Factories and warehouses that keep goods on standing racks want to move them without forklifts or fixed conveyors. They need a low-profile autonomous transport robot that drives under a loaded rack, lifts it, carries it through narrow aisles and sets it down. It must also move sideways into a bay and turn on the spot.

It works indoors on dry concrete at 5 to 40 °C, among people on foot. The site already has codes on its floor and 48 V chargers. Each rack has two sockets on a diagonal, 590 mm apart lengthwise and 564 mm across. Each takes a cone 60 mm wide and 25 mm high.

| Need | Target or limit |
|---|---|
| Payload | 1,000 kg, its centre up to 450 mm above the deck and 80 mm off the middle |
| Rack to drive under | underside at 400 mm, legs 980 mm apart |
| Robot's length | at most 1,350 mm |
| Circle swept in a turn | at most 1,550 mm |
| Own mass | at most 400 kg (goods lift) |
| Lift | rack's feet at least 40 mm off the floor, within 10 s; load stays up without power |
| Laden speed | at least 1.5 m/s |
| Braking distance from top speed, laden, level floor | at most 1.3 m |
| Ramps, taken lengthwise | 5 % |
| Stopping place | within 15 mm of the floor code |
| Laden driving between charges | 2 h |
| Life | 1 million laden trips |
| Safety | ISO 3691-4; people detected all round, emergency stop on both sides |
| Volume | 120 a year |
| Build cost | at most €18,000 |

**Design reasoning**

**What the rack, the ramp and the stop ask for**

At the limits of the brief the laden robot weighs 1,400 kg.

- Ramp: 1,400 × 9.81 × (0.05 slope + 0.02 rolling) = 960 N of steady drive.
- Lift: payload plus deck and frame is about 10.5 kN. The rack's underside is at 400 mm, so the deck must reach at least 440 mm.
- Ramp's foot: with castors 964 mm apart, a wheel at mid-length must drop 482 × 0.05 / 2 = 12 mm to stay on the floor.

**1. Moving sideways: two steered drive wheels**

Two fixed wheels driven at different speeds turn on the spot but can't go sideways. Four mecanum wheels can, but they need four drive trains, and each would put 1,400 × 9.81 / 4 = 3.4 kN on small rollers. I take two steered, driven wheels at mid-length, 540 mm apart, and four swivel castors. Each wheel steers 100° either way.

The body is 1,202 × 835 mm. With corners of 105 mm radius it sweeps a circle of 1,382 mm.

**2. Grip that grows with the load: rockers**

Braking takes 1,000 N at each wheel. At friction 0.5 that needs 2,000 N of wheel load. Springs giving 4,000 N on the two wheels would lift an empty robot of even 400 kg (3,920 N) off its castors.

So each drive wheel shares a rocker with a front castor. The pivot is 230 mm from the wheel and 252 mm from the castor. The wheels carry 252/712 = 35 % of the body's weight, and their modules' own weight brings this to about 2,450 N each with the payload centred. Tilting 2.5° gives the wheel 15.5 mm against the castors' line, where the ramp needs 12.

Each rocker is S355: two 12.7 mm cheeks on a saddle plate that runs on to the pivot tube, so no seam ends on the arm. The tail is a 76.2 × 38.1 mm box tube, because the right castor stands 128 mm aside and twists it.

**3. A wheel drive inside its own wheel**

- Motor: 2.4 N m through 20:1 gives about 45 N m. Two wheels of 160 mm give 2 × 45 / 0.08 = 1,125 N, against 960.
- Speed: 4,300 / 20 = 215 rpm, which is 1.8 m/s.
- Brake: 4 N m on the motor shaft becomes 80 N m at the wheel, or 1,000 N. A brake at the wheel would have to be twenty times stronger.

The reducer lies inside a hollow spindle, so the module swings in a circle of about 173 mm radius. Two 80 × 100 mm bearings carry the hub. The reducer drives it through six sliding pins, so it doesn't carry the wheel.

**4. Steering without a slip ring**

Turning a standing tyre on a grippy floor takes about 0.6 × 2,450 × 0.058 / 4 = 21 N m. A 17 N m gear motor with 18 teeth on 80 gives 72 N m after losses. The fork hangs on a crossed roller bearing rated at 50.9 kN static. A second encoder runs in the toothed ring and reads the fork's own angle.

The wheel motor's leads rise through the bearing and lie in a coil of over two turns, which takes up the 200° of movement. Hard stops at 103° protect it.

**5. A lift that can't sink: four screws, one motor**

A flat scissor lift starting at 10° needs 10.5 / tan 10° = 60 kN from its actuator, and something else must hold it up. Four screws need no such force. On a Tr 28 × 5 screw the lead angle is 3.6° against a friction angle of about 7°, so the load stays up without power or belts.

A motor for each screw would mean four drives to keep in step. The cost aim decides for one motor and two toothed belts.

- Torque: 2.4 N m a kN × 10.5 kN = 25 N m. The drive is limited to 35.
- Belt: 35 N m on a 28 mm radius is 1,250 N, against 2,000 allowed.
- Stroke: 120 mm at 15 mm/s takes 8 s.

Four 30 mm columns take the side loads. The welded seats aren't machined, so the deck's frame floats on slide pads over the screws, and each column is clamped where it stands after one run to the top.

**6. Seeing all round from a low body**

Two scanners of 270° at opposite corners cover every side through a slot, with the beam 61 mm above the floor. A raised rack's feet hang at 50 mm, so its legs shade the beam. The shadows must be worked out, and any that could hide a person needs another safety sensor, at extra cost. The scanners take the corners that castors would want, so the castors are staggered. A camera in the middle of the floor reads the codes. The deck's cones centre a rack that is up to (60 − 8) / 2 = 26 mm off.

**7. Power and leads**

A 48 V, 40 Ah battery holds 1.9 kWh. Laden driving at 1.5 m/s takes about 0.7 kW with the electronics. Two contactors in series feed five servo drives. A safety PLC opens them and drops the brakes when a stop is pressed. The looms run along the spines and in two ducts over the middle bay.

**Making 120 a year for the price**

- Chassis: S355 plates of 4.76 to 12.7 mm, laser cut, slotted together and welded. Castings would need patterns for each shape.
- Skirt: two like halves of 1.9 mm S235, rolled round the corners.
- One motor design serves both wheels and the lift: 360 a year from turned housings and a bought frameless motor.
- Rim corners: the only part that needs a mould of its own, 480 a year in PC-ABS from a tool without slides. Two of them hide the aerials, which steel would screen.
- Bores and seats that must line up are finished after welding: pivot plates, pivot tubes, fork cheeks, saddle seats.
- Bought: castors, tyres, screws and nuts, belts, reducers, bearings, brakes, battery, drives and controls.

**Assembly**

1. Weld and coat the chassis; fit the floor camera.
2. Fit screws, lift motor, belts and columns, with all nuts at one height.
3. Hang the rockers on their pins.
4. Fit battery, drives and control tray.
5. Bolt up the drive modules, built on the bench.
6. Slide on the skirt halves; fit castors, belt guard and scanners.
7. Fit covers, rim, deck frame, bellows and deck.

**Service**

Four screws free the deck over drives, fuses and boards. Their holes are threaded M8 for eye bolts. Sixteen more screws free the lift frame, and the battery comes out.

**Check against the brief**

| Target | Verdict |
|---|---|
| 1,000 kg, off centre | To be tested. By calculation, in a full sideways stop with the load raised, about 2,260 N m tips and 2,650 resists, too little to spare. So the safety PLC holds sideways travel to 0.3 m/s, whose energy lifts the whole 0.3² / (2 × 9.81) = 5 mm; tipping over takes 14. It also slows the robot in tight curves: at 1.8 m/s on a radius of 1.5 m the side force would be 1,300 × 1.8² / 1.5 = 2,800 N, where that stop has 2,000. Held to 0.7 m/s² to the side, which is 1 m/s on that radius, it's 910 N, and about 1,460 N m tips |
| Under the rack | Met: 355 mm over the cones, 884 mm wide over the stop buttons; the cones, 60 mm wide and 25 mm high, stand 590 and 564 mm apart like the sockets |
| Length; turning circle | Met: 1,205 mm over the screw heads; 1,382 mm |
| Own mass | Met on an estimate of 300 kg; to be weighed |
| Lift | Met: deck at 450 mm, feet 50 mm up, full stroke in 8 s; screws self-locking |
| Speed | Met: 1.8 m/s lengthwise, and still the 1.5 m/s asked for once braking limits it |
| Braking | Missed at 1.8 m/s on a twisted floor, as shown below; the rest is to be tested. Lengthwise at friction 0.5: 2,000 N / 1,300 kg = 1.54 m/s², 1.05 m plus the brakes' delay. With the payload 80 mm to one side, one wheel keeps 2,450 − 840 = 1,610 N, which leaves 1,000 + 0.5 × 1,610 = 1,805 N of braking and a way of 1.17 m, so the delay may take 0.13 / 1.8 = 0.07 s at most (from 1.5 m/s the way is 0.81 m, which leaves 0.33 s); sideways one wheel loses load, and the way grows; from the sideways limit one brake needs 0.06 m |
| 5 % ramp | Met: 12 of 15.5 mm used; about 7 mm left under the skirt's front end at the ramp's foot |
| Stopping place; 2 h of driving | To be tested |
| 1 million trips | To be tested. The lift nuts slide 2 × 24 turns × 0.08 m = 3.8 m a trip, 3,800 km in all, so their wear and the time to change them must be worked out first |
| 5 to 40 °C; site's chargers | Not shown. How warm battery, drives and motors get inside the skirt at 40 °C must be worked out, then measured. A 48 V socket is fitted; the buyer must say which plug the chargers have |
| ISO 3691-4 | Not met while a rack is carried, as its legs shade the beam. The rest is to be assessed; two scanners and two stops fitted |
| Cost | Not costed. One lift motor, one motor design and one mould serve it |

Trade-offs I accept, and risks that stay open:

- Changing the battery means taking off deck and lift frame, as the skirt has no hatch.
- On a twisted floor a drive wheel may keep only about 1,300 N, and the robot then brakes over a longer way. A payload 80 mm to one side takes another 9,810 × 0.08 / 0.489 × 252 / 482 = 840 N off that wheel, as the rockers bear 489 mm apart, and leaves 1,000 + 0.5 × 460 = 1,230 N of braking. The way is then 1,300 × 1.8² / (2 × 1,230) = 1.71 m plus delays, which misses the 1.3 m, and 3.6 m plus delays down a 5 % ramp, where the slope takes 640 N of the 1,230. So at top speed the scanners' fields reach 4.5 m ahead, which leaves 0.9 m for the delays. At a ramp's foot the beam meets the floor 61 / 0.05 = 1,220 mm on, and a long field would stop the robot. It therefore slows to 0.6 m/s before the foot, up or down, where a field of 0.9 m covers a stop of 0.4 m plus delays. To mend the miss, top speed must fall to 1.5 m/s: the way is then 1.19 m, with 0.11 / 1.5 = 0.07 s for the delays. If they take longer, the rockers' pivots must move towards the wheels, to load them more.
- The right rocker tail's seam on the pivot tube sets the rocker's life. A break would drop a laden corner, so the seam must outlast 1 million trips on a rig. If it cracks, it gets a gusset and runs them again.
- The lift nuts are greased with the deck raised and the bellows let down.

**Open points**

The model that follows lacks these, and each holds up its release:

- cover for the legs' shadows
- proof of the tail's seam
- a top speed of 1.5 m/s, for braking on a twisted floor

design.py (build123d, millimetres) builds the pieces and their assembly, and ends with product, the parts list, where each made piece names the folder of its shop programs. Its other words: bodies: what moves as one, the first standing still; joins: how the copies of a body hold; joints: a tree, each at 0 in the pose drawn; stops: copies that meet at the end of a range; couples: gears, screws, belts and cables; rolls: how it runs on the floor; cables: drawn only; order: each copy with the way it comes from, and how far; show: about six seconds of the product at work; along: threaded on before the wire is fixed; slings: cloth or cord fast to two bodies; carries: the load of its use; yearly: how many are made in a year; spec: the ratings, loads, sizes and flows of such a product; drives: what moves each axis; tools: tool points with their payload. Part 1 of 5:

FILE: design.py
"""Low transport robot for 1,000 kg: two steered wheel modules on rockers, four castors, and a deck on four self-locking screws."""
import math
from collections import defaultdict

from build123d import *


# Stock
SHEET, STRIP, WEB, PLATE, BASE_T, FLAT, SLAB = 1.9, 3.04, 4.76, 6.35, 7.94, 9.53, 12.7
PITCH = {3: 0.5, 4: 0.7, 5: 0.8, 6: 1, 8: 1.25, 10: 1.5, 12: 1.75}  # ISO 261 coarse
CLEAR = {3: 3.4, 4: 4.5, 5: 5.5, 6: 6.6, 8: 9, 10: 11, 12: 13.5}  # ISO 273 medium
SUNK = 2.24  # head of an ISO 10642 screw over its thread
PRESS, SLIP, RUN = 0.03, 0.05, 0.04  # interference; play of a pilot; play in a bush
GRIP, SLIDE = 0.01, 0.02  # the bearing ring that turns against its load is gripped; the other slides

# Outside
LENGTH, WIDTH, CORNER_R = 1202, 835, 105
RAIL_Z, RAIL_TOP, SLOT_TOP, WALL_TOP, DECK_TOP = 20, 42, 71, 285, 330
SLOT_FROM, SLOT_TO, SLOT_R = -398, 260, 10  # the scanner's slot runs from x on the side, round the corner, to y on the end
NOTCH = (10, 73)  # degrees of the scanner corner over which the rail is cut down
CORNER_LEG, SEAM = 35, 0.5  # covers and rim corners run on past the arc
COVER_H, COVER_GAP, COVER_HIGH_Z = 117, 1, 112
COVER_SCREW_IN, COVER_SCREW_DOWN = 12, 31
TAB_W, TAB_H = 46, 24
LAMP_Z, LAMP_H, LAMP_ARC = 267, 12, 64
GUIDE_H, GUIDE_W, GUIDE_BACK, GUIDE_POCKET, LAMP_SCREW = 20, 114, 73, (80, 4), 48
PANEL_W, PANEL_H, PANEL_Z, BUTTON_PITCH = 280, 50, 171, 38
BUTTON_HOLE = 22.3  # IEC 60947-5-1
PORT_W, PORT_H, PORT_R, PORT_Y, PORT_Z = 103, 102, 4.5, -141, 194
FRAME_BAND = 15
PANEL_SCREWS, PORT_SCREWS = (200, PANEL_H + FRAME_BAND), (PORT_W + FRAME_BAND, 80)
SOCKET_T, SOCKET_RECESS, INSULATOR_T = 16, 6, 12
GAUGE, GAUGE_UP, PLUG, PLUG_UP = (76, 50), 21, (50, 28), -29
BAR, BAR_PITCH, BAR_SCREWS, TERMINAL = (80, 26), 48, 52, (18.25, 9.5, 1.7)
CONTACT_D, CONTACT_L, CONTACT_COLLAR, SPRING_WASHER = 10, 11.5, (15, 3), (5.3, 11, 1.2)
CONTACT_SEAT = (16, CONTACT_L - 0.1)  # sunk to this thickness, so that the bush reaches the bar in any sheet
RIM_ANGLE, RIM_FOOT, RIM_BEND, RIM_SCREW_IN, RIM_CORNER_T = 60, 40, 2, 33, 2.5
DRAFT = math.tan(math.radians(1))
RIM_SIDE_SCREWS, RIM_END_SCREWS, RIM_CORNER_SCREW = (-420, -140, 140, 420), (-230, 0, 230), 18
WINDOW, WINDOW_Z = (24, 12), 301
PANE, AERIAL, AERIAL_X, GROMMET_D = (34, 17, 2), (30, 12, 3), 480.5, 10
LEDGE_IN = 68
LUG_W, LUG_H, LUG_FOOT, LUG_SCREW_IN = 40, 19, 34, 24
LUG_SIDE, LUG_END = (-420, -170, 170, 350), (-125, 255)
GUARD_X, GUARD_Y, GUARD_REACH = 390, -185, 135
SKID_Y, SKID_W = (-68, 244), 50
SKID_TONGUE, RAIL_TUBE, RAIL_LAP = 16, (15.875, 1.5), 60  # stiffen the end and side rails
CORNER_POSTS, CORNER_POST_L = [(405, -322), (510, -245)], 75  # in the scanner's blind quarter
DECK_IN, DECK_HOLES = 33, (732, 540)
CONE_D, CONE_H, CONE_LIP, CONE_TIP, CONE_AT, CONE_PILOT = 60, 25, 3, 8, (295, 282), 16
EDGE_IN, EDGE_H = 36, 22
BELLOWS_IN, BELLOWS_FOLD, BELLOWS_FOLDS = 42, 24, 4

# Chassis
BASE_Z, BASE_IN = 100, 9
BASE_TOP = BASE_Z + BASE_T
WEB_TOP, SIDE_WEB_TOP = 240, 140
SPINE_Y, ARCH, ARCH_TOP = 148, 304, 190
BULKHEAD_X, WING_Y, SHACKLE_HOLE, SHACKLE_AT = 190, (165, 175, 360), 22, (305, 190)
SIDE_WEB_Y, RIB_X, END_WEB_Y = 375, 416, (-370, 160)
FRAME_X = RIB_X + WEB / 2
TENON_W, TENON_H, TENON_PLAY = 30, 6, 0.2
SPINE_TENONS, BULKHEAD_TENONS, SIDE_TENONS, END_TENONS = (-280, 300), (-100, 100), (-300, 300), (-200, 0)
WELL_X, WELL_Y, WELL_R = 187, 94, 190  # over 7 clear of the wheel motor, steered and rocked at once
DUCT_Y, DUCT_W, DUCT_H, DUCT_L, DUCT_OPEN = 107, 54, 16, 390, 80
TIE_HOLE, TIE_DOWN, TIE_PITCH = 6, 16, 50
TRIM_H, TRIM_WALL, TRIM_L, TRIM_X = 10, 1.5, 130, (-405, -270, -122, 330)
WELD_NUTS, WELD_HOLE = {6: (11, 5, 0.75), 10: (17, 8, 1.15)}, {6: 8, 10: 12.5}  # DIN 929: flats, height, collar

# Wheels
TRACK, WHEEL_D, TYRE_W = 540, 160, 58

# Wheel module, with u running inboard along the axle from the wheel's middle
RIM_D, TYRE_GRIP, RIM_LIP = 140, 0.09, (144, 3)
AXLE_Z = WHEEL_D / 2
STEER_RANGE, STEER_STOP = 100, 103
HUB_BEARING, HUB_BEARING_U, SEAL_D, SEAL_U = (80, 100, 10), (-14, 8), 85, 19
CAP_D, CAP_T, CAP_RECESS, CAP_PCD = 130, 9, 6, 114
DISC_D, DOG_PCD, DOG, DOG_PLAY = 64, 48, (8, 16), 0.2
SPINDLE_BORE, SPINDLE_END, SPINDLE_FLANGE, SPINDLE_T, SPINDLE_PILOT = 66, -22, 119, 7, 2  # the pilot ends short of the reducer's flange, in a thin cheek too
FORK_U, FORK_W, FORK_BORE, FORK_Z, FORK_R = 38, 124, 86, 166, 75  # the crown stays 3 inside the tips of the pinion
CABLE_BORE, CABLE_SLOT, CABLE_Z, SHIELD_W = 60, 32, 168, 76
FORK_PCD, FORK_BOLTS, FORK_DOWELS = 130, (10, 170, 230, 310), (200, 340)
MOTOR_U = FORK_U + SLAB
MODULE, RING_TEETH, PINION_TEETH, BACKLASH = 2, 80, 18, 0.1
RING_Z, RING_FACE, RING_HUB, SLEW_Z = FORK_Z + SLAB, 18, 114, 200
PINION_X = MODULE * (RING_TEETH + PINION_TEETH) / 2
PINION_Z, PINION_FACE, PINION_HUB, PINION_L, PINION_RECESS = 180, 18, 28, 35, (22.5, 4)
END_WASHERS, END_GAP = {5: (22, 3.5), 8: (32, 5)}, 0.5  # by their screws; each shaft ends short of its washer
ANGLE_D, ANGLE_H, ANGLE_PILOT, ANGLE_SHAFT, ANGLE_FOOT, ANGLE_SCREWS, ANGLE_PLUG = 36, 25, (20, 10), (8, 20, 0.5), 6, 44, (10, 7)  # the encoder on the ring; its shaft has a flat
FEELER_Z, FEELER_FACE, FEELER_HUB, FEELER_L, FEELER_SCREW = 186, 10, 20, 32, 24  # its gear
SLEW_D, SLEW_OD, SLEW_B, SLEW_TRACK, SLEW_PCI, SLEW_PCO, SLEW_N, SLEW_SINK = 80, 165, 22, 124, 97, 148, 10, 5.4
CARRIER_X, CARRIER_W, CARRIER_RECESS, CARRIER_HOLE = (-122, 142), 176, 3, 134
CARRIER_BOLT_X, CARRIER_BOLT_Y, CARRIER_DOWEL_X = (-78, 118), 54, 80
CABLE_PLATE_D, NOSE_ANGLE, NOSE_GAP, CABLE_BUSH = 110, 12, 1.5, (16, 22)
CARRIER_Z = SLEW_Z + SLEW_B - CARRIER_RECESS
CARRIER_TOP = CARRIER_Z + SLAB
ACTUATOR_D, ACTUATOR_H, ACTUATOR_PILOT, ACTUATOR_SCREWS, ACTUATOR_FOOT = 70, 78, 40, 60, 8

# Castors
CASTOR_X, CASTOR_Y, CASTOR_D, CASTOR_W, TRAIL = 482, (-126, 308), 80, 70, 40  # the two at +x; the two at -x are these turned about
CASTOR_PLATE, CASTOR_BOLTS = (110, 135, 8.5), (80, 105)  # the trade's usual top plate for M10

# Rockers: each carries a wheel module on one end and a castor on the other
PIVOT_X, PIVOT_Z, ROCK = 230, 240, 2.5
PIN_D, PIN_END, PIN_HEAD, PIVOT_BUSH, PIVOT_TUBE = 25, 20, (32, 19), (28, 21.5, 35, 1.5), (44.45, 27)  # the bush: seat, length, flange, its thickness
PIVOT_PLATE_R, CHEEK_R, CHEEK_Y, CHEEK_TIP = 30, 32, 74, (-205, 18)
EAR_TOP, EAR_HOLE_UP = 70, 48  # the inner pivot plate's lifting ear, over the pivot's axis
PIVOT_Y = (SPINE_Y + WEB / 2 + SLAB, SIDE_WEB_Y - WEB / 2 - SLAB)  # between the two pivot plates
PIVOT_TUBE_L, PIVOT_PLAY, HEAD_PLAY = 189.5, 0.5, 0.1
PIN_L = PIVOT_TUBE_L + 2 * PIVOT_BUSH[3] + PIVOT_PLAY  # between the pin's shoulders; the welded plates stand 4 further apart
SADDLE_W, SADDLE_TOP, SADDLE_HOLE, SADDLE_NOTCH, SADDLE_SEAT = 168, CARRIER_TOP + PLATE, 120, (30, 78, 12), (CARRIER_X[0] - 4, CARRIER_X[1] + 6)
SADDLE_X = (-150, PIVOT_X - math.sqrt((PIVOT_TUBE[0] / 2) ** 2 - (PIVOT_Z - SADDLE_TOP) ** 2))  # it butts against the pivot tube
MOTOR_WINDOW, MOTOR_WINDOW_X, ANGLE_WINDOW = (90, 82), 102, (44, 64)  # the steering motor passes up through it with its plug
TAIL_X, TAIL_Y, TAIL_Z, TAIL_SECTION = (200, 512), 254.5, 196, (38.1, 76.2, 4.76, 7.14)
KNEE_PITCH, KNEE_FOOT, KNEE_EAR, SEAT_ROOM = 44, 124, 14, (125, 143)
CLAMP, CLAMP_X, CLAMP_SCREWS, CLAMP_HOLE, COIL_R, COIL_Z = (14, 46, 35), -135, 35, 22, 40, (254, 294)
WING_TOP, RIB_TOP = (PIVOT_Z + (z - PIVOT_Z) / math.cos(math.radians(ROCK)) - reach * math.tan(math.radians(ROCK)) for z, reach in ((SADDLE_TOP, PIVOT_X + BULKHEAD_X + WEB), (TAIL_Z, FRAME_X - PIVOT_X)))  # the rocker's two stops

# Servo motor of wheels and lift, with z running back from its mounting face
MOTOR_D, MOTOR_L, MOTOR_WALL, MOTOR_PILOT, MOTOR_PCD, MOTOR_BACK_PCD = 113, 57, 15, 50, 101, 103
MOTOR_BEARING, MOTOR_LIP = (15, 32, 9), 27
STATOR_D, STATOR_BORE, STACK_Z, STACK, WINDING, ROTOR_BORE = 85, 63, 22.5, 23, 5.5, 51
FINS, FIN_W, FIN_DEPTH = (21, 27, 33), 3, 6
SHIELD_T, SHIELD_PILOT, SHIELD_BOSS, WAVE_WASHER = 10, 2, (44, 4), (27, 31.6, 2)
LEAD_ROOM, LEAD_WINDOW, SOCKET_FLAT, SOCKET_FLANGE, SOCKET_SCREWS = 94, (16, 12, 3.5), 53.5, (34, 18, 4), 26
BRAKE_Z = MOTOR_L + SHIELD_T
BRAKE_D, BRAKE_L, BRAKE_PCD, BRAKE_HUB = 87, 36.3, 72, (24, 18)
ENCODER_Z, ENCODER_D, ENCODER_H, ENCODER_SHAFT, ENCODER_SCREWS = BRAKE_Z + BRAKE_L, 40, 12, 8, 48
HOOD_D, HOOD_BORE, HOOD_NECK, HOOD_L, HOOD_FOOT, HOOD_END, HOOD_BOSS, HOOD_CHAMFER = 95, 88, 80, 49, 5, 2, (48, 51.5), 1.5
SHAFT_D, SHAFT_NOSE, KEY, KEY_SEAT, KEY_WAY, KEY_L = 14, 18, 5, 3, 2.3, 12  # DIN 6885
POWER_Z, SIGNAL_Z, SIGNAL_TURN = 48, 109.5, 20
POWER_PLUG, SIGNAL_PLUG, SIGNAL_STUD = (18, CABLE_Z - AXLE_Z - SOCKET_FLAT), (12, 23), (8, 8)  # body and height; thread and length
REDUCER_D, REDUCER_L, REDUCER_FLANGE, REDUCER_PCD, OUTPUT_D, OUTPUT_PCD = 64, 66, 10, 75, 44, 31.5  # the output's circle is that of ISO 9409-1
WHEEL_RATIO, LIFT_RATIO = 20, 15

# Lift
STROKE, LEAD, SCREW_D, JACKS, COLUMNS = 120, 5, 28, (732, 400), (732, 624)
JACK_BEARING, JACK_D, JACK_FLANGE, JACK_PCD = (20, 47, 14), 58, (86, 10), 74
SLEEVE_D, SLEEVE_L, SLINGER_HUB, SLINGER_T = 28, 6, 7, 2
NUT_Z, NUT_D, NUT_L, NUT_FLANGE, NUT_PCD, SCREW_TOP = 146, 40, 51, (62, 10), 51, 319
RAM_D, RAM_BORE, PAD_T, PAD_BORE, KEEPER_SPACER, NUT_FLOAT = 63.5, 38.1, 7, 34, (10, 12), 4
KEEPER, KEEPER_BORE, NIPPLE = (42, 72), 31, (5.5, 9.5)  # the nipple of DIN 71412 A, M6: thread and head
BEAM_W, BEAM_H, BEAM_WALL, BEAM_R, BEAM_L, STRINGER_Y = 76.2, 38.1, 3.175, 4.76, 690, 110
DECK_Z = DECK_TOP - PLATE
BEAM_Z = DECK_Z - BEAM_H
COLUMN_D, COLUMN_Z, COLUMN_HEAD, COLUMN_BUSH = 30, 56, (39, 6), (30, 34, 30)
COLUMN_TOP = BEAM_Z - FLAT
SPIGOT_D, SPIGOT_FLATS, SPIGOT_L, COLUMN_FLOAT = 18, 14, 8.9, 0.75
SETTING_LAND = (27, SPIGOT_L - 0.4)  # milled to this thickness, so that the column's end play doesn't hang on the stock
SETTING, SETTING_PLATE, SETTING_AT, SETTING_ACCESS = 3.5, (60, 62), (18, -21), 26  # each column is set by so much either way
SPIGOT_SLOT = (SPIGOT_FLATS + 2 * COLUMN_FLOAT, SPIGOT_D + 2 * COLUMN_FLOAT, 3.5)
BIG_WASHER, CLAMPING_WASHER = (10.5, 28, 4), (8.4, 23, 4)  # DIN 6340
TUBE_D, TUBE_PILOT, TUBE_BORE, TUBE_PCD = 69.85, 46, 40, 57
LIFT_X, LIFT_REDUCER_L, LIFT_PILOT, LIFT_PCD, LIFT_COLLAR = 72, 82, 40, 52, 25
PULLEY_TEETH, PULLEY_BORE, PULLEY_L, PULLEY_FLANGE, PULLEY_Z = 22, 20, 28, (60, 1.5), 65  # two pulleys meet at PULLEY_Z
PULLEY_KEY, PULLEY_KEY_L = (6, 3.5, 2.8), 22  # DIN 6885: width, depth in the shaft and in the hub
JACK_SEAT = PULLEY_Z + PULLEY_L + SLEEVE_L - BASE_TOP
BELT_PITCH, BELT_W, BELT_LAND, BELT_BACK, LONG_BELT, SHORT_BELT = 8, 21, 0.8, 1.7, 1600, 1344
PULLEY_R = PULLEY_TEETH * BELT_PITCH / (2 * math.pi)
IDLER_D, IDLER_THROW, IDLER_L, IDLER_HEX, IDLER_COLLAR = 60, 5, 63, 7, 2
POSTS, POST_L = [(-335, -140), (-335, 140), (-90, 0), (170, 0), (310, -115), (310, 115)], 70
FENCE_X, FENCE_Y, FENCE_ENDS, FENCE_WAIST, FENCE_H, SIGHT_D = 401, 235, (-358, 355), (69, 40), 64, 76.2
FENCE_BAY = (360, 102, 190)  # drawn in to this x, between these two y, for the castors
DECK_NUT = (10, 20)
SENSOR_X, SENSOR_FOOT, SENSOR_W, SENSOR_NOSE, SENSOR_L = 320, 40, 46, 13, 36

# Electrics; a case is (length, width, height), with a foot at each end
FOOT_L, FOOT_T, PLUG_H = 14, 3, 10
BATTERY, BATTERY_AT, BATTERY_RAIL, HANDLE = (246, 276, 152), (-337, 0), 12, (44, 120, 32)
DRIVE, DRIVES_AT = (96, 38, 105), [(-250, -270, 270), (-295, -270, 270), (-250, 270, 90), (-295, 270, 90), (160, 0, 270)]
CONTACTOR, CONTACTORS_AT = (46, 44, 58), [(-162, -42, 90), (-162, 42, 90), (-536, 10, 90)]
FUSE, FUSE_AT = (80, 30, 32), (-262, -178)
PRECHARGE, PRECHARGE_AT = (70, 30, 36), (-262, 178)
BUS, BUS_AT = (70, 120, 40), (-85, 0)
SOUNDER, SOUNDER_AT, SOUNDER_MOUTH = (50, 50, 30), (-535, -85, 90), 30
RANGER, RANGERS_AT = (44, 24, 40), [(-503, -185, 90), (503, 185, 270)]
CAMERA, CAMERA_AT, CAMERA_LENS = (60, 60, 45), (0, 0, 90), 40
TRAY, TRAY_X, TRAY_NOTCH, TRAY_GAP = (320, 270), 368, (412, -44), 12
TRAY_SCREWS = [Pos(x, y) for x, y in ((222, -122), (222, 122), (514, 122), (398, -122))]
TRAY_TOP = BASE_TOP + TRAY_GAP + PLATE
COMPUTER, COMPUTER_AT = (130, 90, 55), (289, -64)
CONVERTER, CONVERTER_AT = (110, 70, 45), (450, 96)
PLC, PLC_AT, DIN_RAIL = (150, 90, 80), (448, 8), (150, 35, 7.5)  # EN 60715
BOARD, BOARD_AT, BOARD_SCREWS, BOARD_GAP, PCB = (110, 80), (295, 60), (100, 70), 8, 1.6
BOARD_PLUGS = [(x, -27) for x in range(-40, 41, 16)] + [(30, 27)]  # lift, right and left drives, outputs, computer, PLC; the inlet
LAMP_BOARD = (110, 18)
SCANNER, SCANNER_HEAD, SCANNER_BACK, SCANNER_SCREWS, SCANNER_SCREW_Z = (80, 80, 60), (70, 36), -6, 48, 130
SCAN_Z = 61  # the beam leaves half way down the head, and passes through the slot
SCANNER_Z = SCAN_Z + SCANNER_HEAD[1] / 2
SCANNER_PLUGS = [Pos(15, y, SCANNER[2]) for y in (0, 20)]  # supply and safe outputs; Ethernet
BRACKET_FOOT, BRACKET_H, BRACKET_SCREW = 45, 36, (22, 14)

UP = (Align.CENTER, Align.CENTER, Align.MIN)
DOWN = (Align.CENTER, Align.CENTER, Align.MAX)
ARC_X, ARC_Y = LENGTH / 2 - CORNER_R, WIDTH / 2 - CORNER_R
SEAM_X, SEAM_Y = ARC_X - CORNER_LEG, ARC_Y - CORNER_LEG
HALVES = [Rot(0, 0, 0), Rot(0, 0, 180)]  # the far half is the near one turned about
CORNERS = [Pos(sx * ARC_X, sy * ARC_Y) * Rot(0, 0, turn) for sx, sy, turn in ((1, -1, 270), (-1, -1, 180), (-1, 1, 90), (1, 1, 0))]
DIAGONALS = [corner * Rot(0, 0, 45) for corner in CORNERS]
MODULES = [half * Pos(0, -TRACK / 2) for half in HALVES]
SIGNS = (-1, 1)  # the right and the left side
ROCKERS = [Pos(0, s * TRACK / 2) for s in SIGNS]
ROCKER_CASTORS = [Pos(CASTOR_X, y) for y in CASTOR_Y]
FIXED_CASTORS = [Pos(-CASTOR_X, -y) for y in CASTOR_Y]


def polar(d, angles, z=0):
    return [Pos(d / 2 * math.cos(math.radians(a)), d / 2 * math.sin(math.radians(a)), z) for a in angles]


def spaced(count, first=0):
    return [first + k * 360 / count for k in range(count)]


def grid(size, z=0):
    return [Pos(sx * size[0] / 2, sy * size[1] / 2, z) for sx, sy in ((1, -1), (-1, -1), (-1, 1), (1, 1))]


def pair(distance, z=0):
    return [Pos(s * distance / 2, 0, z) for s in (-1, 1)]


def within(frames, spots):
    return [frame * spot for frame in frames for spot in spots]


def standing(at, z=BASE_TOP):
    return Pos(at[0], at[1], z) * Rot(0, 0, at[2] if len(at) > 2 else 0)


def feet(case, across=0):
    return grid((case[0] + FOOT_L, across)) if across else pair(case[0] + FOOT_L)


def belt_runs(wheels):
    """Straight runs of a belt that goes anticlockwise round (x, y, radius); a negative radius runs on its back."""
    runs = []
    for (ax, ay, ar), (bx, by, br) in zip(wheels, wheels[1:] + wheels[:1]):
        way = math.atan2(by - ay, bx - ax) - math.asin((br - ar) / math.hypot(bx - ax, by - ay))
        out = Vector(math.sin(way), -math.cos(way))
        runs.append((Vector(ax, ay) + out * ar, Vector(bx, by) + out * br, way))
    return runs


def belt_wheels(side, length):
    """Motor pulley, screw, tension roller, screw: the roller stands where the belt is taut."""
    low, high = 0, JACKS[0] / 2 + PULLEY_R + IDLER_D / 2
    for _ in range(30):
        x = (low + high) / 2
        wheels = [(LIFT_X, 0, PULLEY_R), (side * JACKS[0] / 2, -side * JACKS[1] / 2, PULLEY_R), (side * x, 0, -IDLER_D / 2 - BELT_BACK), (side * JACKS[0] / 2, side * JACKS[1] / 2, PULLEY_R)]
        runs = belt_runs(wheels)
        wraps = [abs(r) * (math.copysign(1, r) * (runs[k][2] - runs[k - 1][2]) % math.tau) for k, (_, _, r) in enumerate(wheels)]
        low, high = (x, high) if sum((b - a).length for a, b, _ in runs) + sum(wraps) > length else (low, x)
    return wheels


BELTS = [belt_wheels(-1, LONG_BELT), belt_wheels(1, SHORT_BELT)]
IDLERS = [Pos(wheels[2][0], 0) for wheels in BELTS]
LUGS = [Pos(x, -WIDTH / 2) for x in LUG_SIDE] + [Pos(LENGTH / 2, y) * Rot(0, 0, 90) for y in LUG_END]  # y points inward
RIM_SIDES = [half * Pos(0, -WIDTH / 2) for half in HALVES]
RIM_ENDS = [half * Pos(LENGTH / 2, 0) * Rot(0, 0, 90) for half in HALVES]
RIM_CORNER_SCREWS = [Pos(CORNER_R - RIM_SCREW_IN, -RIM_CORNER_SCREW), Pos(-RIM_CORNER_SCREW, CORNER_R - RIM_SCREW_IN)]
SCANNERS = [diagonal * Pos(SCANNER_BACK, 0) for diagonal in DIAGONALS[::2]]
BRACKET_SCREWS = [Pos(-BRACKET_SCREW[0], s * BRACKET_SCREW[1]) for s in (-1, 1)]
SENSOR_AT = Pos(SENSOR_X, JACKS[1] / 2)
SENSOR_SCREWS = [Pos(-30, s * 14) for s in (-1, 1)]
SENSOR_LEVELS = [NUT_Z - 1, NUT_Z + STROKE - 5]  # each sees the ram, and goes off when the nut has risen past it; they switch about 2 from the stops
BATTERY_SCREWS = within([standing(BATTERY_AT, 0)], feet(BATTERY, BATTERY[1] - 60))
CASE_SCREWS = [standing(at, 0) * foot for case, places in ((DRIVE, DRIVES_AT), (CONTACTOR, CONTACTORS_AT), (FUSE, [FUSE_AT]), (PRECHARGE, [PRECHARGE_AT]), (BUS, [BUS_AT]), (SOUNDER, [SOUNDER_AT]), (RANGER, RANGERS_AT), (CAMERA, [CAMERA_AT])) for at in places for foot in feet(case)]
TRAY_CASE_SCREWS = [standing(at, 0) * foot for case, at in ((COMPUTER, COMPUTER_AT), (CONVERTER, CONVERTER_AT)) for foot in feet(case)]
RAIL_SCREWS = within([standing(PLC_AT, 0)], pair(DIN_RAIL[0] - 40))
NUTTED = within(IDLERS, [Pos(0, IDLER_THROW)]) + within(FIXED_CASTORS, grid(CASTOR_BOLTS))
CARRIER_BOLTS = [Pos(x, s * CARRIER_BOLT_Y) for x in CARRIER_BOLT_X for s in SIGNS]
CARRIER_DOWELS = [Pos(CARRIER_DOWEL_X, s * CARRIER_BOLT_Y) for s in SIGNS]
CLAMPS = [Pos(CLAMP_X, -s * COIL_R) for s in SIGNS]  # on the inboard side of each saddle
CLAMP_HOLES = [Pos(0, s * CLAMP_SCREWS / 2) for s in SIGNS]
SADDLE_TIES = [Pos(170, s * 15) for s in SIGNS]  # for the steering motor's lead; they also hold the rocker on the mill
RAM_SCREWS = polar(NUT_PCD, spaced(2, 90))
SETTING_SCREWS = within(HALVES, [Pos(*SETTING_AT)])
ANGLE_AT = Pos(-PINION_X, 0) * Rot(0, 0, 90)


# ---------------------------------------------------------------- sketches and features that many pieces share
def turned(start, outside, bore=(), edge=0.5):
    """Half section of a turned piece from z = start; outside and bore are (diameter, up to z). Its outer corners get a lead-in."""
    def stairs(steps):
        return [point for (d, z), before in zip(steps, [start] + [z for _, z in steps]) for point in ((d / 2, before), (d / 2, z))]

    ring = stairs(outside) + stairs(bore or [(0, outside[-1][1])])[::-1]
    corners = []
    for before, here, after in zip(ring[-1:] + ring, ring, ring[1:] + ring[:1]):
        a, b = Vector(here) - Vector(before), Vector(after) - Vector(here)
        cut = min(edge, 0.6 * a.length, 0.6 * b.length)
        corners += [Vector(here) - a.normalized() * cut, Vector(here) + b.normalized() * cut] if cut > 0.1 and here[0] and a.cross(b).Z > 0 else [Vector(here)]
    with BuildSketch(Plane.XZ) as section:
        Polygon(*corners, align=None)
    return section.sketch


def band(inner, outer, low, high):
    """Half section of a plain ring or groove."""
    return turned(low, [(outer, high)], [(inner, high)], edge=0)


def tapped(d, depth):
    """A blind tapped hole from z = 0 downward, drilled three pitches deeper."""
    with BuildPart() as hole:
        Cylinder(d / 2, depth, align=DOWN)
        Cylinder((d - PITCH[d]) / 2, depth + 3 * PITCH[d], align=DOWN)
    return hole.part


def plan(inset, z=0):
    """The body's outline, drawn in by inset."""
    with BuildSketch(Plane.XY.offset(z)) as outline:
        RectangleRounded(LENGTH - 2 * inset, WIDTH - 2 * inset, CORNER_R - inset)
    return outline.sketch


def near_half(outer, inner, z):
    """The strip between two insets, from the seam on the rear end round the near side to the seam on the front end."""
    with BuildSketch(Plane.XY.offset(z)) as strip:
        add(plan(outer))
        add(plan(inner), mode=Mode.SUBTRACT)
        Polygon((-LENGTH, -WIDTH), (LENGTH, -WIDTH), (LENGTH, SEAM_Y - SEAM / 2), (0, SEAM_Y - SEAM / 2), (0, -SEAM_Y - SEAM / 2), (-LENGTH, -SEAM_Y - SEAM / 2), align=None, mode=Mode.INTERSECT)
    return strip.sketch


def sector(radius, half_angle):
    """A slice of a disc about +x."""
    with BuildSketch() as piece:
        with BuildLine():
            arc = CenterArc((0, 0), radius, -half_angle, 2 * half_angle)
            Polyline(arc @ 1, (0, 0), arc @ 0)
        make_face()
    return piece.sketch


def angle(foot, height, thick, radius, plane):
    """Section of a bent angle: its heel at the origin, the foot along x, the upright along y."""
    with BuildSketch(plane) as section:
        Polygon((0, 0), (foot, 0), (foot, thick), (thick, thick), (thick, height), (0, height), align=None)
        for corner, r in (((thick, thick), radius), ((0, 0), radius + thick)):
            fillet(section.vertices().sort_by_distance((*corner, 0))[0], r)
    return section.sketch


def channel(width, height, thick, plane):
    """Section of a bent channel, open upward."""
    with BuildSketch(plane) as section:
        Rectangle(width, height, align=(Align.CENTER, Align.MIN))
        fillet(section.vertices().group_by(Axis.Y)[0], 2 * thick)
        with Locations((0, thick + height)):
            RectangleRounded(width - 2 * thick, 2 * height, thick, mode=Mode.SUBTRACT)
    return section.sketch


def gear(teeth):
    """Involute spur gear, 20 degrees, with a tooth on +x."""
    pitch = MODULE * teeth / 2
    base, tip, root = pitch * math.cos(math.radians(20)), pitch + MODULE, pitch - 1.25 * MODULE
    roll = lambda r: math.sqrt(max((r / base) ** 2 - 1, 0)) - math.acos(min(base / r, 1))
    half = lambda r: (math.pi * MODULE - 2 * BACKLASH) / (4 * pitch) + roll(pitch) - roll(r)
    at = lambda r, a: (r * math.cos(a), r * math.sin(a))
    low, foot = root + 0.4 * MODULE, 0.3 * MODULE / root
    with BuildLine() as tooth:
        for s in (-1, 1):
            ThreePointArc(at(root, s * (half(low) + foot)), at(root + 0.12 * MODULE, s * (half(low) + 0.35 * foot)), at(low, s * half(low)))
            ThreePointArc(*(at(r, s * half(r)) for r in (low, pitch, tip)))
        Line(at(tip, -half(tip)), at(tip, half(tip)))
        Line(at(root, half(low) + foot), at(root, math.tau / teeth - half(low) - foot))
    return Face(Wire([edge.rotate(Axis.Z, a) for a in spaced(teeth) for edge in tooth.edges()]))


def key_seat(shaft, z, length=KEY_L, key=(KEY, KEY_SEAT, KEY_WAY)):
    """The room of a parallel key on the +x side of a shaft."""
    with BuildPart() as seat:
        with BuildSketch(Plane.YZ.offset(shaft / 2 - key[1])):
            with Locations((0, z)):
                SlotOverall(length, key[0], rotation=90)
        extrude(amount=key[0])
    return seat.part


def key_way(shaft, low, high, key=(KEY, KEY_SEAT, KEY_WAY)):
    """The keyway on the +x side of a hub."""
    with BuildPart() as way:
        with Locations((0, 0, low)):
            Box(shaft / 2 + key[2], key[0], high - low, align=(Align.MIN, Align.CENTER, Align.MIN))
    return way.part


# ---------------------------------------------------------------- chassis: S355 plates, slotted together and MAG welded
def make_base_plate():
    with BuildPart() as plate:
        with BuildSketch() as outline:
            add(plan(BASE_IN))
            for module in MODULES:
                with Locations(module):
                    Rectangle(2 * WELL_X, 2 * WELL_Y, mode=Mode.SUBTRACT)
                    with BuildSketch(mode=Mode.PRIVATE) as sweep:
                        Circle(WELL_R)
                        Rectangle(2 * WELL_X, WELL_R, align=(Align.CENTER, Align.MIN), mode=Mode.INTERSECT)
                    add(sweep.sketch, mode=Mode.SUBTRACT)
            with Locations(*within(SCANNERS, [Pos(CORNER_R - 1, 0)])):
                RectangleRounded(2 * CORNER_R, SCANNER[1] + 12, 4, mode=Mode.SUBTRACT)
            with Locations(*ROCKER_CASTORS):
                RectangleRounded(*SEAT_ROOM, 12, mode=Mode.SUBTRACT)
            along = [Pos(x, s * y) for y, row in ((SPINE_Y, SPINE_TENONS), (SIDE_WEB_Y, SIDE_TENONS)) for x in row for s in SIGNS]
            across = [Pos(s * (BULKHEAD_X + WEB / 2), y) for y in BULKHEAD_TENONS for s in SIGNS] + [Pos(-CASTOR_X, y) for y in END_TENONS]
            with Locations(*along, *within(across, [Rot(0, 0, 90)])):
                Rectangle(TENON_W + TENON_PLAY, WEB + TENON_PLAY, mode=Mode.SUBTRACT)
                with Locations(*pair(TENON_W - WEB)):
                    Circle(0.75 * WEB, mode=Mode.SUBTRACT)  # reliefs for the tenon's corners
        extrude(amount=BASE_T)
        holes = [
            (JACK_D + 0.3, grid(JACKS)), (6, within(grid(JACKS), polar(JACK_PCD, spaced(4, 45)))),
            (TUBE_PILOT + 0.3, grid(COLUMNS)), (CLEAR[6], within(grid(COLUMNS), polar(TUBE_PCD, spaced(4, 45)))),
            (LIFT_PILOT + 0.3, [Pos(LIFT_X, 0)]), (CLEAR[5], within([Pos(LIFT_X, 0)], polar(LIFT_PCD, spaced(4, 45)))),
            (WELD_HOLE[10], NUTTED),
            (6, [Pos(*at) for at in POSTS] + within(HALVES, [Pos(*at) for at in CORNER_POSTS]) + BATTERY_SCREWS + TRAY_SCREWS + within(SCANNERS, BRACKET_SCREWS)),
            (5, CASE_SCREWS + within([SENSOR_AT], SENSOR_SCREWS)),
            (CLEAR[6], within(HALVES, within(LUGS, [Pos(0, LUG_SCREW_IN)]))),
            (CAMERA_LENS + 4, [Pos(0, 0)]), (SOUNDER_MOUTH, [standing(SOUNDER_AT, 0)]),
        ]
        for d, spots in holes:
            with Locations(*spots):
                Cylinder(d / 2, BASE_T, align=UP, mode=Mode.SUBTRACT)
    return plate.part


def make_spine():
    high = WEB_TOP - BASE_TOP
    with BuildPart() as web:
        with BuildSketch():
            with Locations((WEB / 2 - CASTOR_X, 0)):
                Rectangle(FRAME_X + CASTOR_X - WEB / 2, high, align=Align.MIN)
            RectangleRounded(ARCH, 2 * (ARCH_TOP - BASE_TOP), 25, mode=Mode.SUBTRACT)  # the wheel motor swings through
            with Locations(*[(x, 0) for x in SPINE_TENONS]):
                Rectangle(TENON_W, 2 * TENON_H)
            with Locations(*[(s * (BULKHEAD_X + WEB / 2), high) for s in (-1, 1)]):
                Rectangle(WEB + TENON_PLAY, high, mode=Mode.SUBTRACT)  # halved with the bulkheads
            with Locations((PIVOT_X, PIVOT_Z - BASE_TOP)):
                Circle(BIG_WASHER[1] / 2 + 5, mode=Mode.SUBTRACT)  # for the pivot pin's screw
            with Locations(*[(x, high - TIE_DOWN) for x in TRIM_X]):
                with GridLocations(TIE_PITCH, 0, 3, 1):
                    Circle(TIE_HOLE / 2, mode=Mode.SUBTRACT)
        extrude(amount=WEB)
    return web.part


def make_bulkhead():
    """The rockers pass over its two low wings. The rear one ends the wheels' drop; the front one carries the pivot plates."""
    high, reach, wing = WEB_TOP - BASE_TOP, SIDE_WEB_Y - WEB / 2, WING_TOP - BASE_TOP
    half = [(reach, 0), (reach, wing - 10), (WING_Y[2], wing), (WING_Y[1], wing), (WING_Y[0], high)]
    with BuildPart() as web:
        with BuildSketch(Plane.YZ):
            Polygon(*half, *[(-y, z) for y, z in half[::-1]], align=None)
            with Locations(*[(y, 0) for y in BULKHEAD_TENONS]):
                Rectangle(TENON_W, 2 * TENON_H)
            with Locations((-SPINE_Y, 0), (SPINE_Y, 0)):
                Rectangle(WEB + TENON_PLAY, high, mode=Mode.SUBTRACT)
            with Locations((0, high / 2)):
                RectangleRounded(200, 60, 25, mode=Mode.SUBTRACT)  # air passes from bay to bay
            with Locations(*[(s * SHACKLE_AT[0], SHACKLE_AT[1] - BASE_TOP) for s in SIGNS]):
                Circle(SHACKLE_HOLE / 2, mode=Mode.SUBTRACT)  # the robot is hoisted by the rear pair, and by the inner pivot plates' ears
        extrude(amount=WEB)
    return web.part


def make_end_web():
    """Stands on the two fixed castors, and hands their load to the spines."""
    high = WEB_TOP - BASE_TOP
    with BuildPart() as web:
        with BuildSketch(Plane.YZ):
            Polygon((END_WEB_Y[0], 0), (END_WEB_Y[1], 0), (END_WEB_Y[1], high), (-WING_Y[0], high), (END_WEB_Y[0], SIDE_WEB_TOP - BASE_TOP), align=None)
            with Locations(*[(y, 0) for y in END_TENONS]):
                Rectangle(TENON_W, 2 * TENON_H)
            with Locations((0, high / 2)):
                RectangleRounded(200, 60, 25, mode=Mode.SUBTRACT)
        extrude(amount=WEB / 2, both=True)
    return web.part


def make_side_web():
    with BuildPart() as web:
        with BuildSketch():
            Rectangle(2 * FRAME_X, SIDE_WEB_TOP - BASE_TOP, align=(Align.CENTER, Align.MIN))
            with Locations(*[(x, 0) for x in SIDE_TENONS]):
                Rectangle(TENON_W, 2 * TENON_H)
        extrude(amount=WEB)
    return web.part


def make_rib():
    span = SIDE_WEB_Y - SPINE_Y - WEB
    with BuildPart() as rib:
        with BuildSketch():
            Polygon((0, 0), (span, 0), (span, RIB_TOP - BASE_TOP), (span / 3, RIB_TOP - BASE_TOP), (0, SIDE_WEB_TOP - BASE_TOP), align=None)
        extrude(amount=WEB)
    return rib.part


def pivot_plate(bore, top):
    """Leans on the front bulkhead; the origin is on the pivot's axis."""
    back, foot = BULKHEAD_X + WEB - PIVOT_X, BASE_TOP - PIVOT_Z
    with BuildPart() as plate:
        with BuildSketch() as outline:
            Polygon((back, foot), (PIVOT_PLATE_R, foot), (PIVOT_PLATE_R, top), (back, top), align=None)
            fillet(outline.vertices().group_by(Axis.Y)[-1], 20)
        extrude(amount=SLAB)
        Hole(bore / 2)
    return plate.part


def make_inner_pivot_plate():
    """Its ear rises between the rocker and the deck's frame, and takes a front shackle when the deck is off."""
    with BuildPart() as plate:
        add(pivot_plate(PIN_END, EAR_TOP))
        with Locations((0, EAR_HOLE_UP)):
            Hole(SHACKLE_HOLE / 2)
    return plate.part


def make_outer_pivot_plate():
    return pivot_plate(PIN_HEAD[0], PIVOT_PLATE_R)


def make_cable_duct():
    with BuildPart() as duct:
        extrude(channel(DUCT_W, DUCT_H, SHEET, Plane.YZ), amount=DUCT_L / 2 - DUCT_OPEN, both=True)
        Box(DUCT_L, DUCT_W - 4 * SHEET - 2, SHEET, align=UP)  # the leads fan out over its open ends
        with GridLocations(2 * TIE_PITCH, DUCT_W / 2, 4, 2):
            Hole(TIE_HOLE / 2)
    return duct.part


def fence_outline():
    """Follows the two belts, and keeps clear of the swinging wheel motors and castors."""
    end = [(FENCE_X, -FENCE_Y), (FENCE_X, -FENCE_BAY[2]), (FENCE_BAY[0], -FENCE_BAY[1])]
    near = [*[(-x, y) for x, y in end[::-1]], (FENCE_ENDS[0], -FENCE_Y), (FENCE_WAIST[0], -FENCE_WAIST[1]), (FENCE_ENDS[1], -FENCE_Y), *end]
    with BuildSketch() as outline:
        Polygon(*near, *[(x, -y) for x, y in near[::-1]], align=None)
        fillet(outline.vertices(), 2 * SHEET)
    return outline.sketch


def make_belt_guard():
    with BuildPart() as guard:
        with BuildSketch():
            add(fence_outline())
            Circle(SIGHT_D / 2 - SHEET, mode=Mode.SUBTRACT)  # the camera looks through
            with Locations(*within(IDLERS, [Pos(0, IDLER_THROW)])):
                Circle(12, mode=Mode.SUBTRACT)  # for the heads of the tension rollers' screws
        extrude(amount=SHEET)
        with Locations(*POSTS):
            Hole(CLEAR[6] / 2)
    return guard.part


def make_belt_fence():
    """Half of the guard's wall; the other half is the same piece turned over."""
    with BuildPart() as fence:
        with BuildSketch():
            add(fence_outline())
            add(offset(fence_outline(), -SHEET, mode=Mode.PRIVATE), mode=Mode.SUBTRACT)
            with Locations((0, -SEAM / 2)):
                Rectangle(LENGTH, WIDTH, align=(Align.CENTER, Align.MAX), mode=Mode.INTERSECT)
        extrude(amount=FENCE_H)
    return fence.part


def make_sight_tube():
    with BuildPart() as tube:
        revolve(band(SIGHT_D - 2 * SHEET, SIGHT_D, 0, FENCE_H))
    return tube.part


# ---------------------------------------------------------------- skirt, rim and covers
def make_skirt():
    """Half of the wall, rolled round two corners; the rail under the scanner's slot is part of the same blank."""
    with BuildPart() as skirt:
        extrude(near_half(0, SHEET, RAIL_Z), amount=WALL_TOP - RAIL_Z)
        with BuildSketch(Plane.XZ.offset(SEAM_Y)) as side:
            with Locations((SLOT_FROM, RAIL_TOP)):
                Rectangle(LENGTH, SLOT_TOP - RAIL_TOP, align=Align.MIN)
            fillet(side.vertices().group_by(Axis.X)[0].sort_by(Axis.Y)[0], SLOT_R)
            with Locations((SEAM_X, SLOT_TOP)):
                Rectangle(LENGTH, COVER_H, align=Align.MIN)
            with Locations((-SEAM_X, COVER_HIGH_Z)):
                Rectangle(LENGTH, COVER_H, align=(Align.MAX, Align.MIN))
            with Locations((0, PANEL_Z)):
                SlotOverall(PANEL_W, PANEL_H)
        extrude(amount=WIDTH, mode=Mode.SUBTRACT)
        with BuildSketch(Plane.YZ.offset(SEAM_X)) as end:
            with Locations((SLOT_TO, RAIL_TOP)):
                Rectangle(SLOT_TO + SEAM_Y, SLOT_TOP - RAIL_TOP, align=(Align.MAX, Align.MIN))
            fillet(end.vertices().group_by(Axis.X)[-1].sort_by(Axis.Y)[0], SLOT_R)
            with Locations((PORT_Y, PORT_Z)):
                RectangleRounded(PORT_W, PORT_H, PORT_R)
        extrude(amount=LENGTH, mode=Mode.SUBTRACT)
        inner, outer = 2 * (CORNER_R - 5), 2 * (CORNER_R + 5)
        notch = revolve(band(inner, outer, RAIL_Z + PLATE, RAIL_TOP + 1), Axis.Z, NOTCH[1] - NOTCH[0], mode=Mode.PRIVATE)
        add(CORNERS[0] * Rot(0, 0, NOTCH[0]) * notch, mode=Mode.SUBTRACT)
        straight = LAMP_ARC - math.degrees(LAMP_H / CORNER_R)
        slot = revolve(band(inner, outer, LAMP_Z - LAMP_H / 2, LAMP_Z + LAMP_H / 2), Axis.Z, straight, mode=Mode.PRIVATE)
        for diagonal in DIAGONALS[:2]:
            add(diagonal * Rot(0, 0, -straight / 2) * slot, mode=Mode.SUBTRACT)
            with Locations(*[diagonal * Rot(0, 0, s * straight / 2) * Pos(CORNER_R, 0, LAMP_Z) * Rot(0, 90, 0) for s in (-1, 1)]):
                Cylinder(LAMP_H / 2, 10, mode=Mode.SUBTRACT)
    return skirt.part


def make_ledge():
    screws = within(RIM_SIDES[:1], [Pos(x, RIM_SCREW_IN) for x in RIM_SIDE_SCREWS]) + within(RIM_ENDS[:1], [Pos(x, RIM_SCREW_IN) for x in RIM_END_SCREWS]) + within(CORNERS[:2], RIM_CORNER_SCREWS)
    with BuildPart() as ledge:
        extrude(near_half(SHEET, LEDGE_IN, 0), amount=WEB)
        with Locations(*screws):
            Hole(4 / 2)
        with Locations(RIM_SIDES[0] * AERIAL_HOLE):
            Hole(GROMMET_D / 2)
    return ledge.part


def make_lug():
    with BuildPart() as lug:
        extrude(angle(LUG_FOOT, LUG_H, STRIP, STRIP, Plane.YZ), amount=LUG_W / 2, both=True)
        with Locations((0, LUG_SCREW_IN - SHEET)):
            Hole(WELD_HOLE[6] / 2)
    return lug.part


def make_cover_tab():
    with BuildPart() as tab:
        with BuildSketch():
            RectangleRounded(TAB_W, TAB_H, 3)
        extrude(amount=STRIP)
        with Locations((COVER_SCREW_IN, 0)):
            Hole(WELD_HOLE[6] / 2)
    return tab.part


def make_panel_frame():
    with BuildPart() as frame:
        with BuildSketch():
            SlotOverall(PANEL_W + 2 * FRAME_BAND, PANEL_H + 2 * FRAME_BAND)
            SlotOverall(PANEL_W, PANEL_H, mode=Mode.SUBTRACT)
        extrude(amount=WEB)
        with Locations(*grid(PANEL_SCREWS)):
            Hole(4 / 2)
    return frame.part


def make_port_frame():
    with BuildPart() as frame:
        with BuildSketch():
            RectangleRounded(PORT_W + 2 * FRAME_BAND, PORT_H + 2 * FRAME_BAND, 8)
            RectangleRounded(PORT_W, PORT_H, PORT_R, mode=Mode.SUBTRACT)
        extrude(amount=WEB)
        with Locations(*grid(PORT_SCREWS)):
            Hole(4 / 2)
    return frame.part


def make_scanner_guard():
    """Floor of the scanner's corner; it ties the two rails together, and hangs on two posts."""
    with BuildPart() as guard:
        with BuildSketch():
            add(plan(SHEET))
            inner = (LENGTH / 2 - SKID_W, GUARD_REACH - WIDTH / 2)
            Polygon((GUARD_X, -WIDTH), (LENGTH, -WIDTH), (LENGTH, GUARD_Y), (inner[0], GUARD_Y), (inner[0] + inner[1] - GUARD_Y, inner[1]), (GUARD_X, inner[1]), align=None, mode=Mode.INTERSECT)
            with Locations((GUARD_X + RAIL_LAP, SHEET + RAIL_TUBE[0] - WIDTH / 2)):
                Rectangle(2 * RAIL_LAP, 2 * RAIL_TUBE[0], align=Align.MAX, mode=Mode.SUBTRACT)  # the rail's tube runs on beside it
        extrude(amount=WEB)
        with Locations(*[Pos(*at) * Rot(180, 0, 0) for at in CORNER_POSTS]):
            CounterSinkHole(CLEAR[6] / 2, 6 * SUNK / 2, counter_sink_angle=90)
    return guard.part


def make_skid_plate():
    with BuildPart() as skid:
        with BuildSketch() as outline:
            with Locations((0, SKID_Y[0])):
                Rectangle(SKID_W, SKID_Y[1] - SKID_Y[0], align=(Align.MAX, Align.MIN))
            fillet(outline.vertices().group_by(Axis.X)[0], 4)
            with Locations((0, GUARD_Y)):
                Rectangle(SKID_TONGUE, SEAM_Y - SEAM - GUARD_Y, align=(Align.MAX, Align.MIN))
        extrude(amount=WEB)
    return skid.part


RAIL_TUBE_L = GUARD_X - SLOT_FROM + 2 * RAIL_LAP


def make_rail_tube():
    side, wall = RAIL_TUBE
    return box_tube(side, side, wall, wall + 0.5, RAIL_TUBE_L)


def make_corner_cover():
    leg, high = CORNER_LEG - COVER_GAP, COVER_H - 2 * COVER_GAP
    with BuildPart() as cover:
        with BuildSketch(Plane.XY.offset(COVER_GAP)):
            with Locations((-CORNER_R, -CORNER_R)):
                RectangleRounded(4 * CORNER_R, 4 * CORNER_R, CORNER_R)
                RectangleRounded(4 * CORNER_R - 2 * SHEET, 4 * CORNER_R - 2 * SHEET, CORNER_R - SHEET, mode=Mode.SUBTRACT)
            with Locations((-leg, -leg)):
                Rectangle(2 * CORNER_R, 2 * CORNER_R, align=Align.MIN, mode=Mode.INTERSECT)
        extrude(amount=high)
        with Locations(*cover_screws()):
            Hole(CLEAR[6] / 2, 2 * SHEET)
    return cover.part


def cover_screws():
    along, z = COVER_SCREW_IN - CORNER_LEG, COVER_H - COVER_SCREW_DOWN
    return [Location(Plane((CORNER_R, along, z), x_dir=(0, 1, 0), z_dir=(1, 0, 0))), Location(Plane((along, CORNER_R, z), x_dir=(1, 0, 0), z_dir=(0, 1, 0)))]


RIM_HEEL = (RIM_BEND + SHEET) * (1 - 1 / math.tan(math.radians(RIM_ANGLE / 2)))  # the rounded heel lies flush with the wall
RIM_FACE = Pos(0, RIM_HEEL) * Rot(RIM_ANGLE, 0, 0)  # y runs up the slope, z points out of it
WINDOW_AT = RIM_FACE * Pos(0, (WINDOW_Z - WALL_TOP) / math.sin(math.radians(RIM_ANGLE)))

AERIAL_AT = WINDOW_AT * Pos(AERIAL_X, 4, -RIM_CORNER_T)  # inside a plastic corner
AERIAL_HOLE = Pos(AERIAL_X, round((AERIAL_AT * Pos(0, 0, -AERIAL[2])).position.Y))


def rim_section(thick, plane):
    """The sloping rim and its foot; x runs inward from the wall's face."""
    slope = Vector(math.cos(math.radians(RIM_ANGLE)), math.sin(math.radians(RIM_ANGLE)))
    heel = Vector(RIM_HEEL, 0)
    top = heel + slope * ((DECK_TOP - WALL_TOP) / slope.Y)
    crook = heel + Vector(thick / math.tan(math.radians(RIM_ANGLE / 2)), thick)
    with BuildSketch(plane) as section:
        Polygon(heel, (RIM_FOOT, 0), (RIM_FOOT, thick), crook, top + Vector(slope.Y, -slope.X) * thick, top, align=None)
        for corner, r in ((crook, RIM_BEND), (heel, RIM_BEND + SHEET)):
            fillet(section.vertices().sort_by_distance(corner)[0], r)
    return section.sketch


def make_side_rim():
    with BuildPart() as rim:
        extrude(rim_section(SHEET, Plane.YZ), amount=SEAM_X - SEAM, both=True)
        with Locations(*[(x, RIM_SCREW_IN) for x in RIM_SIDE_SCREWS]):
            Hole(CLEAR[4] / 2, 2 * SHEET)
        with Locations(WINDOW_AT):
            Box(*WINDOW, 2 * SHEET, mode=Mode.SUBTRACT)
    return rim.part


def make_end_rim():
    with BuildPart() as rim:
        extrude(rim_section(SHEET, Plane.YZ), amount=SEAM_Y - SEAM, both=True)
        with Locations(*[(x, RIM_SCREW_IN) for x in RIM_END_SCREWS]):
            Hole(CLEAR[4] / 2, 2 * SHEET)
    return rim.part


def corner_body(section, leg):
    """A section of (inset, z) taken round the corner and on along both legs, whose ends have draft."""
    with BuildSketch(Plane((CORNER_R, 0, 0), x_dir=(-1, 0, 0), z_dir=(0, 1, 0))) as first:
        Polygon(*section, align=None)
    with BuildPart() as body:
        revolve(first.sketch, Axis.Z, 90)
        extrude(first.sketch, amount=leg, dir=(0, -1, 0))
        extrude(first.sketch.rotate(Axis.Z, 90), amount=leg, dir=(-1, 0, 0))
        split(bisect_by=Plane((0, -leg, 0), z_dir=(0, 1, -DRAFT)))
        split(bisect_by=Plane((-leg, 0, 0), z_dir=(1, 0, -DRAFT)))
    return body.part


def rim_slope(z, under=0):
    return RIM_HEEL + z / math.tan(math.radians(RIM_ANGLE)) + under / math.sin(math.radians(RIM_ANGLE)), z


def rim_corner_outside():
    high, wall = DECK_TOP - WALL_TOP, RIM_CORNER_T
    back = rim_slope(high)[0] + 3
    return corner_body([(0, 0), (RIM_FOOT, 0), (RIM_FOOT - DRAFT * wall, wall), (back + DRAFT * (high - wall), wall), (back, high), rim_slope(high), rim_slope(5.1)], CORNER_LEG - SEAM)


def make_rim_corner():
    """Moulded, and cored out from below."""
    high, wall = DECK_TOP - WALL_TOP - 6, RIM_CORNER_T
    crown = rim_slope(high, wall)
    with BuildPart() as corner:
        add(rim_corner_outside())
        add(corner_body([(wall, 0), (crown[0] + 1.2 + DRAFT * high, 0), (crown[0] + 1.2, high), crown, rim_slope(4.4, wall)], CORNER_LEG - SEAM - wall), mode=Mode.SUBTRACT)
        with Locations(*RIM_CORNER_SCREWS):
            Hole(CLEAR[4] / 2, 2 * wall)
    return corner.part


def make_rim_window():
    with BuildPart() as pane:
        with BuildSketch():
            RectangleRounded(PANE[0], PANE[1], 2)
        extrude(amount=PANE[2])
    return pane.part


def make_light_guide():
    with BuildPart() as guide:
        with BuildSketch():
            Circle(CORNER_R - SHEET)
            with Locations((GUIDE_BACK, 0)):
                Rectangle(CORNER_R, GUIDE_W, align=(Align.MIN, Align.CENTER), mode=Mode.INTERSECT)
                RectangleRounded(2 * GUIDE_POCKET[1], GUIDE_POCKET[0], 2, mode=Mode.SUBTRACT)  # room for the LEDs
        extrude(amount=GUIDE_H)
        with Locations(*[Pos(GUIDE_BACK, s * LAMP_SCREW, GUIDE_H / 2) * Rot(0, -90, 0) for s in (-1, 1)]):
            add(tapped(3, 8), mode=Mode.SUBTRACT)
    return guide.part


def button_plate(places):
    with BuildPart() as plate:
        with BuildSketch():
            SlotOverall(PANEL_W + 2 * FRAME_BAND, PANEL_H + 2 * FRAME_BAND)
            with Locations(*[(k * BUTTON_PITCH, 0) for k in places]):
                Circle(BUTTON_HOLE / 2, mode=Mode.SUBTRACT)
                Rectangle(3.2, 24.1 - BUTTON_HOLE / 2, align=(Align.CENTER, Align.MIN), mode=Mode.SUBTRACT)  # notch against turning
        extrude(amount=SHEET)
        with Locations(*grid(PANEL_SCREWS)):
            Hole(CLEAR[4] / 2)
    return plate.part


def make_control_plate():
    return button_plate(range(-3, 4))


def make_stop_plate():
    return button_plate(range(-1, 2))  # the far side's stop and two USB ports


def make_socket_housing():
    with BuildPart() as housing:
        with BuildSketch():
            RectangleRounded(PORT_W + 2 * FRAME_BAND, PORT_H + 2 * FRAME_BAND, 8)
        extrude(amount=-SOCKET_T)
        with BuildSketch():
            RectangleRounded(PORT_W, PORT_H, PORT_R)
        extrude(amount=-SOCKET_RECESS, mode=Mode.SUBTRACT)
        for size, up in ((GAUGE, GAUGE_UP), (PLUG, PLUG_UP)):
            with BuildSketch():
                with Locations((0, up)):
                    RectangleRounded(size[0] + 0.4, size[1] + 0.4, 4)
            extrude(amount=-SOCKET_T, mode=Mode.SUBTRACT)
            with Locations(*within([Pos(0, up)], pair(size[0] + 14))):
                Hole(4 / 2)
        with Locations(*grid(PORT_SCREWS)):
            Hole(CLEAR[4] / 2)
    return housing.part


def make_charge_insulator():
    with BuildPart() as plate:
        with BuildSketch():
            RectangleRounded(PORT_W + 2 * FRAME_BAND, PORT_H + 2 * FRAME_BAND, 8)
        extrude(amount=INSULATOR_T)
        with Locations(*grid(PORT_SCREWS)):
            Hole(CLEAR[4] / 2)
        with Locations(*grid((BAR_SCREWS, BAR_PITCH))):
            Hole((CONTACT_D + 0.2) / 2)
            Cylinder(CONTACT_SEAT[0] / 2, INSULATOR_T - CONTACT_SEAT[1], align=UP, mode=Mode.SUBTRACT)
    return plate.part


def make_contact_bush():
    """Copper from the bar to the terminal: the screw clamps metal only, and the insulator lies under the collar."""
    with BuildPart() as bush:
        revolve(turned(0, [(CONTACT_D, CONTACT_L), (CONTACT_COLLAR[0], CONTACT_L + CONTACT_COLLAR[1])], edge=0.3))
        Hole(CLEAR[5] / 2)
    return bush.part


def make_charging_bar():
    with BuildPart() as bar:
        with BuildSketch():
            RectangleRounded(*BAR, 4)
        extrude(amount=WEB)
        with Locations(*pair(BAR_SCREWS, WEB)):
            CounterSinkHole(CLEAR[5] / 2, 5 * SUNK / 2, counter_sink_angle=90)
    return bar.part


def make_scanner_bracket():
    with BuildPart() as bracket:
        extrude(angle(BRACKET_FOOT, BRACKET_H, STRIP, STRIP, Plane((0, 0, 0), x_dir=(-1, 0, 0), z_dir=(0, 1, 0))), amount=SCANNER[1] / 2, both=True)
        with Locations(*BRACKET_SCREWS):
            Hole(CLEAR[6] / 2, 2 * STRIP)
        with Locations(*[Pos(0, s * SCANNER_SCREWS / 2, SCANNER_SCREW_Z - BASE_TOP) * Rot(0, 90, 0) for s in (-1, 1)]):
            Hole(CLEAR[5] / 2, 2 * STRIP)
    return bracket.part


def make_sensor_bracket():
    with BuildPart() as bracket:
        extrude(angle(SENSOR_FOOT, SENSOR_LEVELS[1] + 12 - BASE_TOP, STRIP, STRIP, Plane((0, 0, 0), x_dir=(-1, 0, 0), z_dir=(0, 1, 0))), amount=SENSOR_W / 2, both=True)
        with Locations(*SENSOR_SCREWS):
            Hole(CLEAR[5] / 2, 2 * STRIP)
        with Locations(*[Pos(0, 0, z - BASE_TOP) * Rot(0, 90, 0) for z in SENSOR_LEVELS]):
            Hole(12.5 / 2, 2 * STRIP)
    return bracket.part


def make_control_tray():
    home = Pos(-TRAY_X, 0)
    with BuildPart() as tray:
        with BuildSketch():
            RectangleRounded(*TRAY, 8)
            with Locations(home * Pos(*TRAY_NOTCH)):
                RectangleRounded(*TRAY, 8, align=(Align.MIN, Align.MAX), mode=Mode.SUBTRACT)  # the right rocker's castor rises here
        extrude(amount=PLATE)
        for d, spots in ((CLEAR[6], within([home], TRAY_SCREWS)), (5, within([home], TRAY_CASE_SCREWS + RAIL_SCREWS)), (3, within([home * Pos(*BOARD_AT)], grid(BOARD_SCREWS)))):
            with Locations(*spots):
                Hole(d / 2)
    return tray.part


def make_power_board():
    with BuildPart() as board:
        Box(*BOARD, PCB, align=UP)
        with Locations(*grid(BOARD_SCREWS)):
            Hole(3.2 / 2)
    return board.part


def make_lamp_board():
    with BuildPart() as board:
        Box(*LAMP_BOARD, PCB, align=UP)
        with Locations(*pair(2 * LAMP_SCREW)):
            Hole(3.2 / 2)
    return board.part
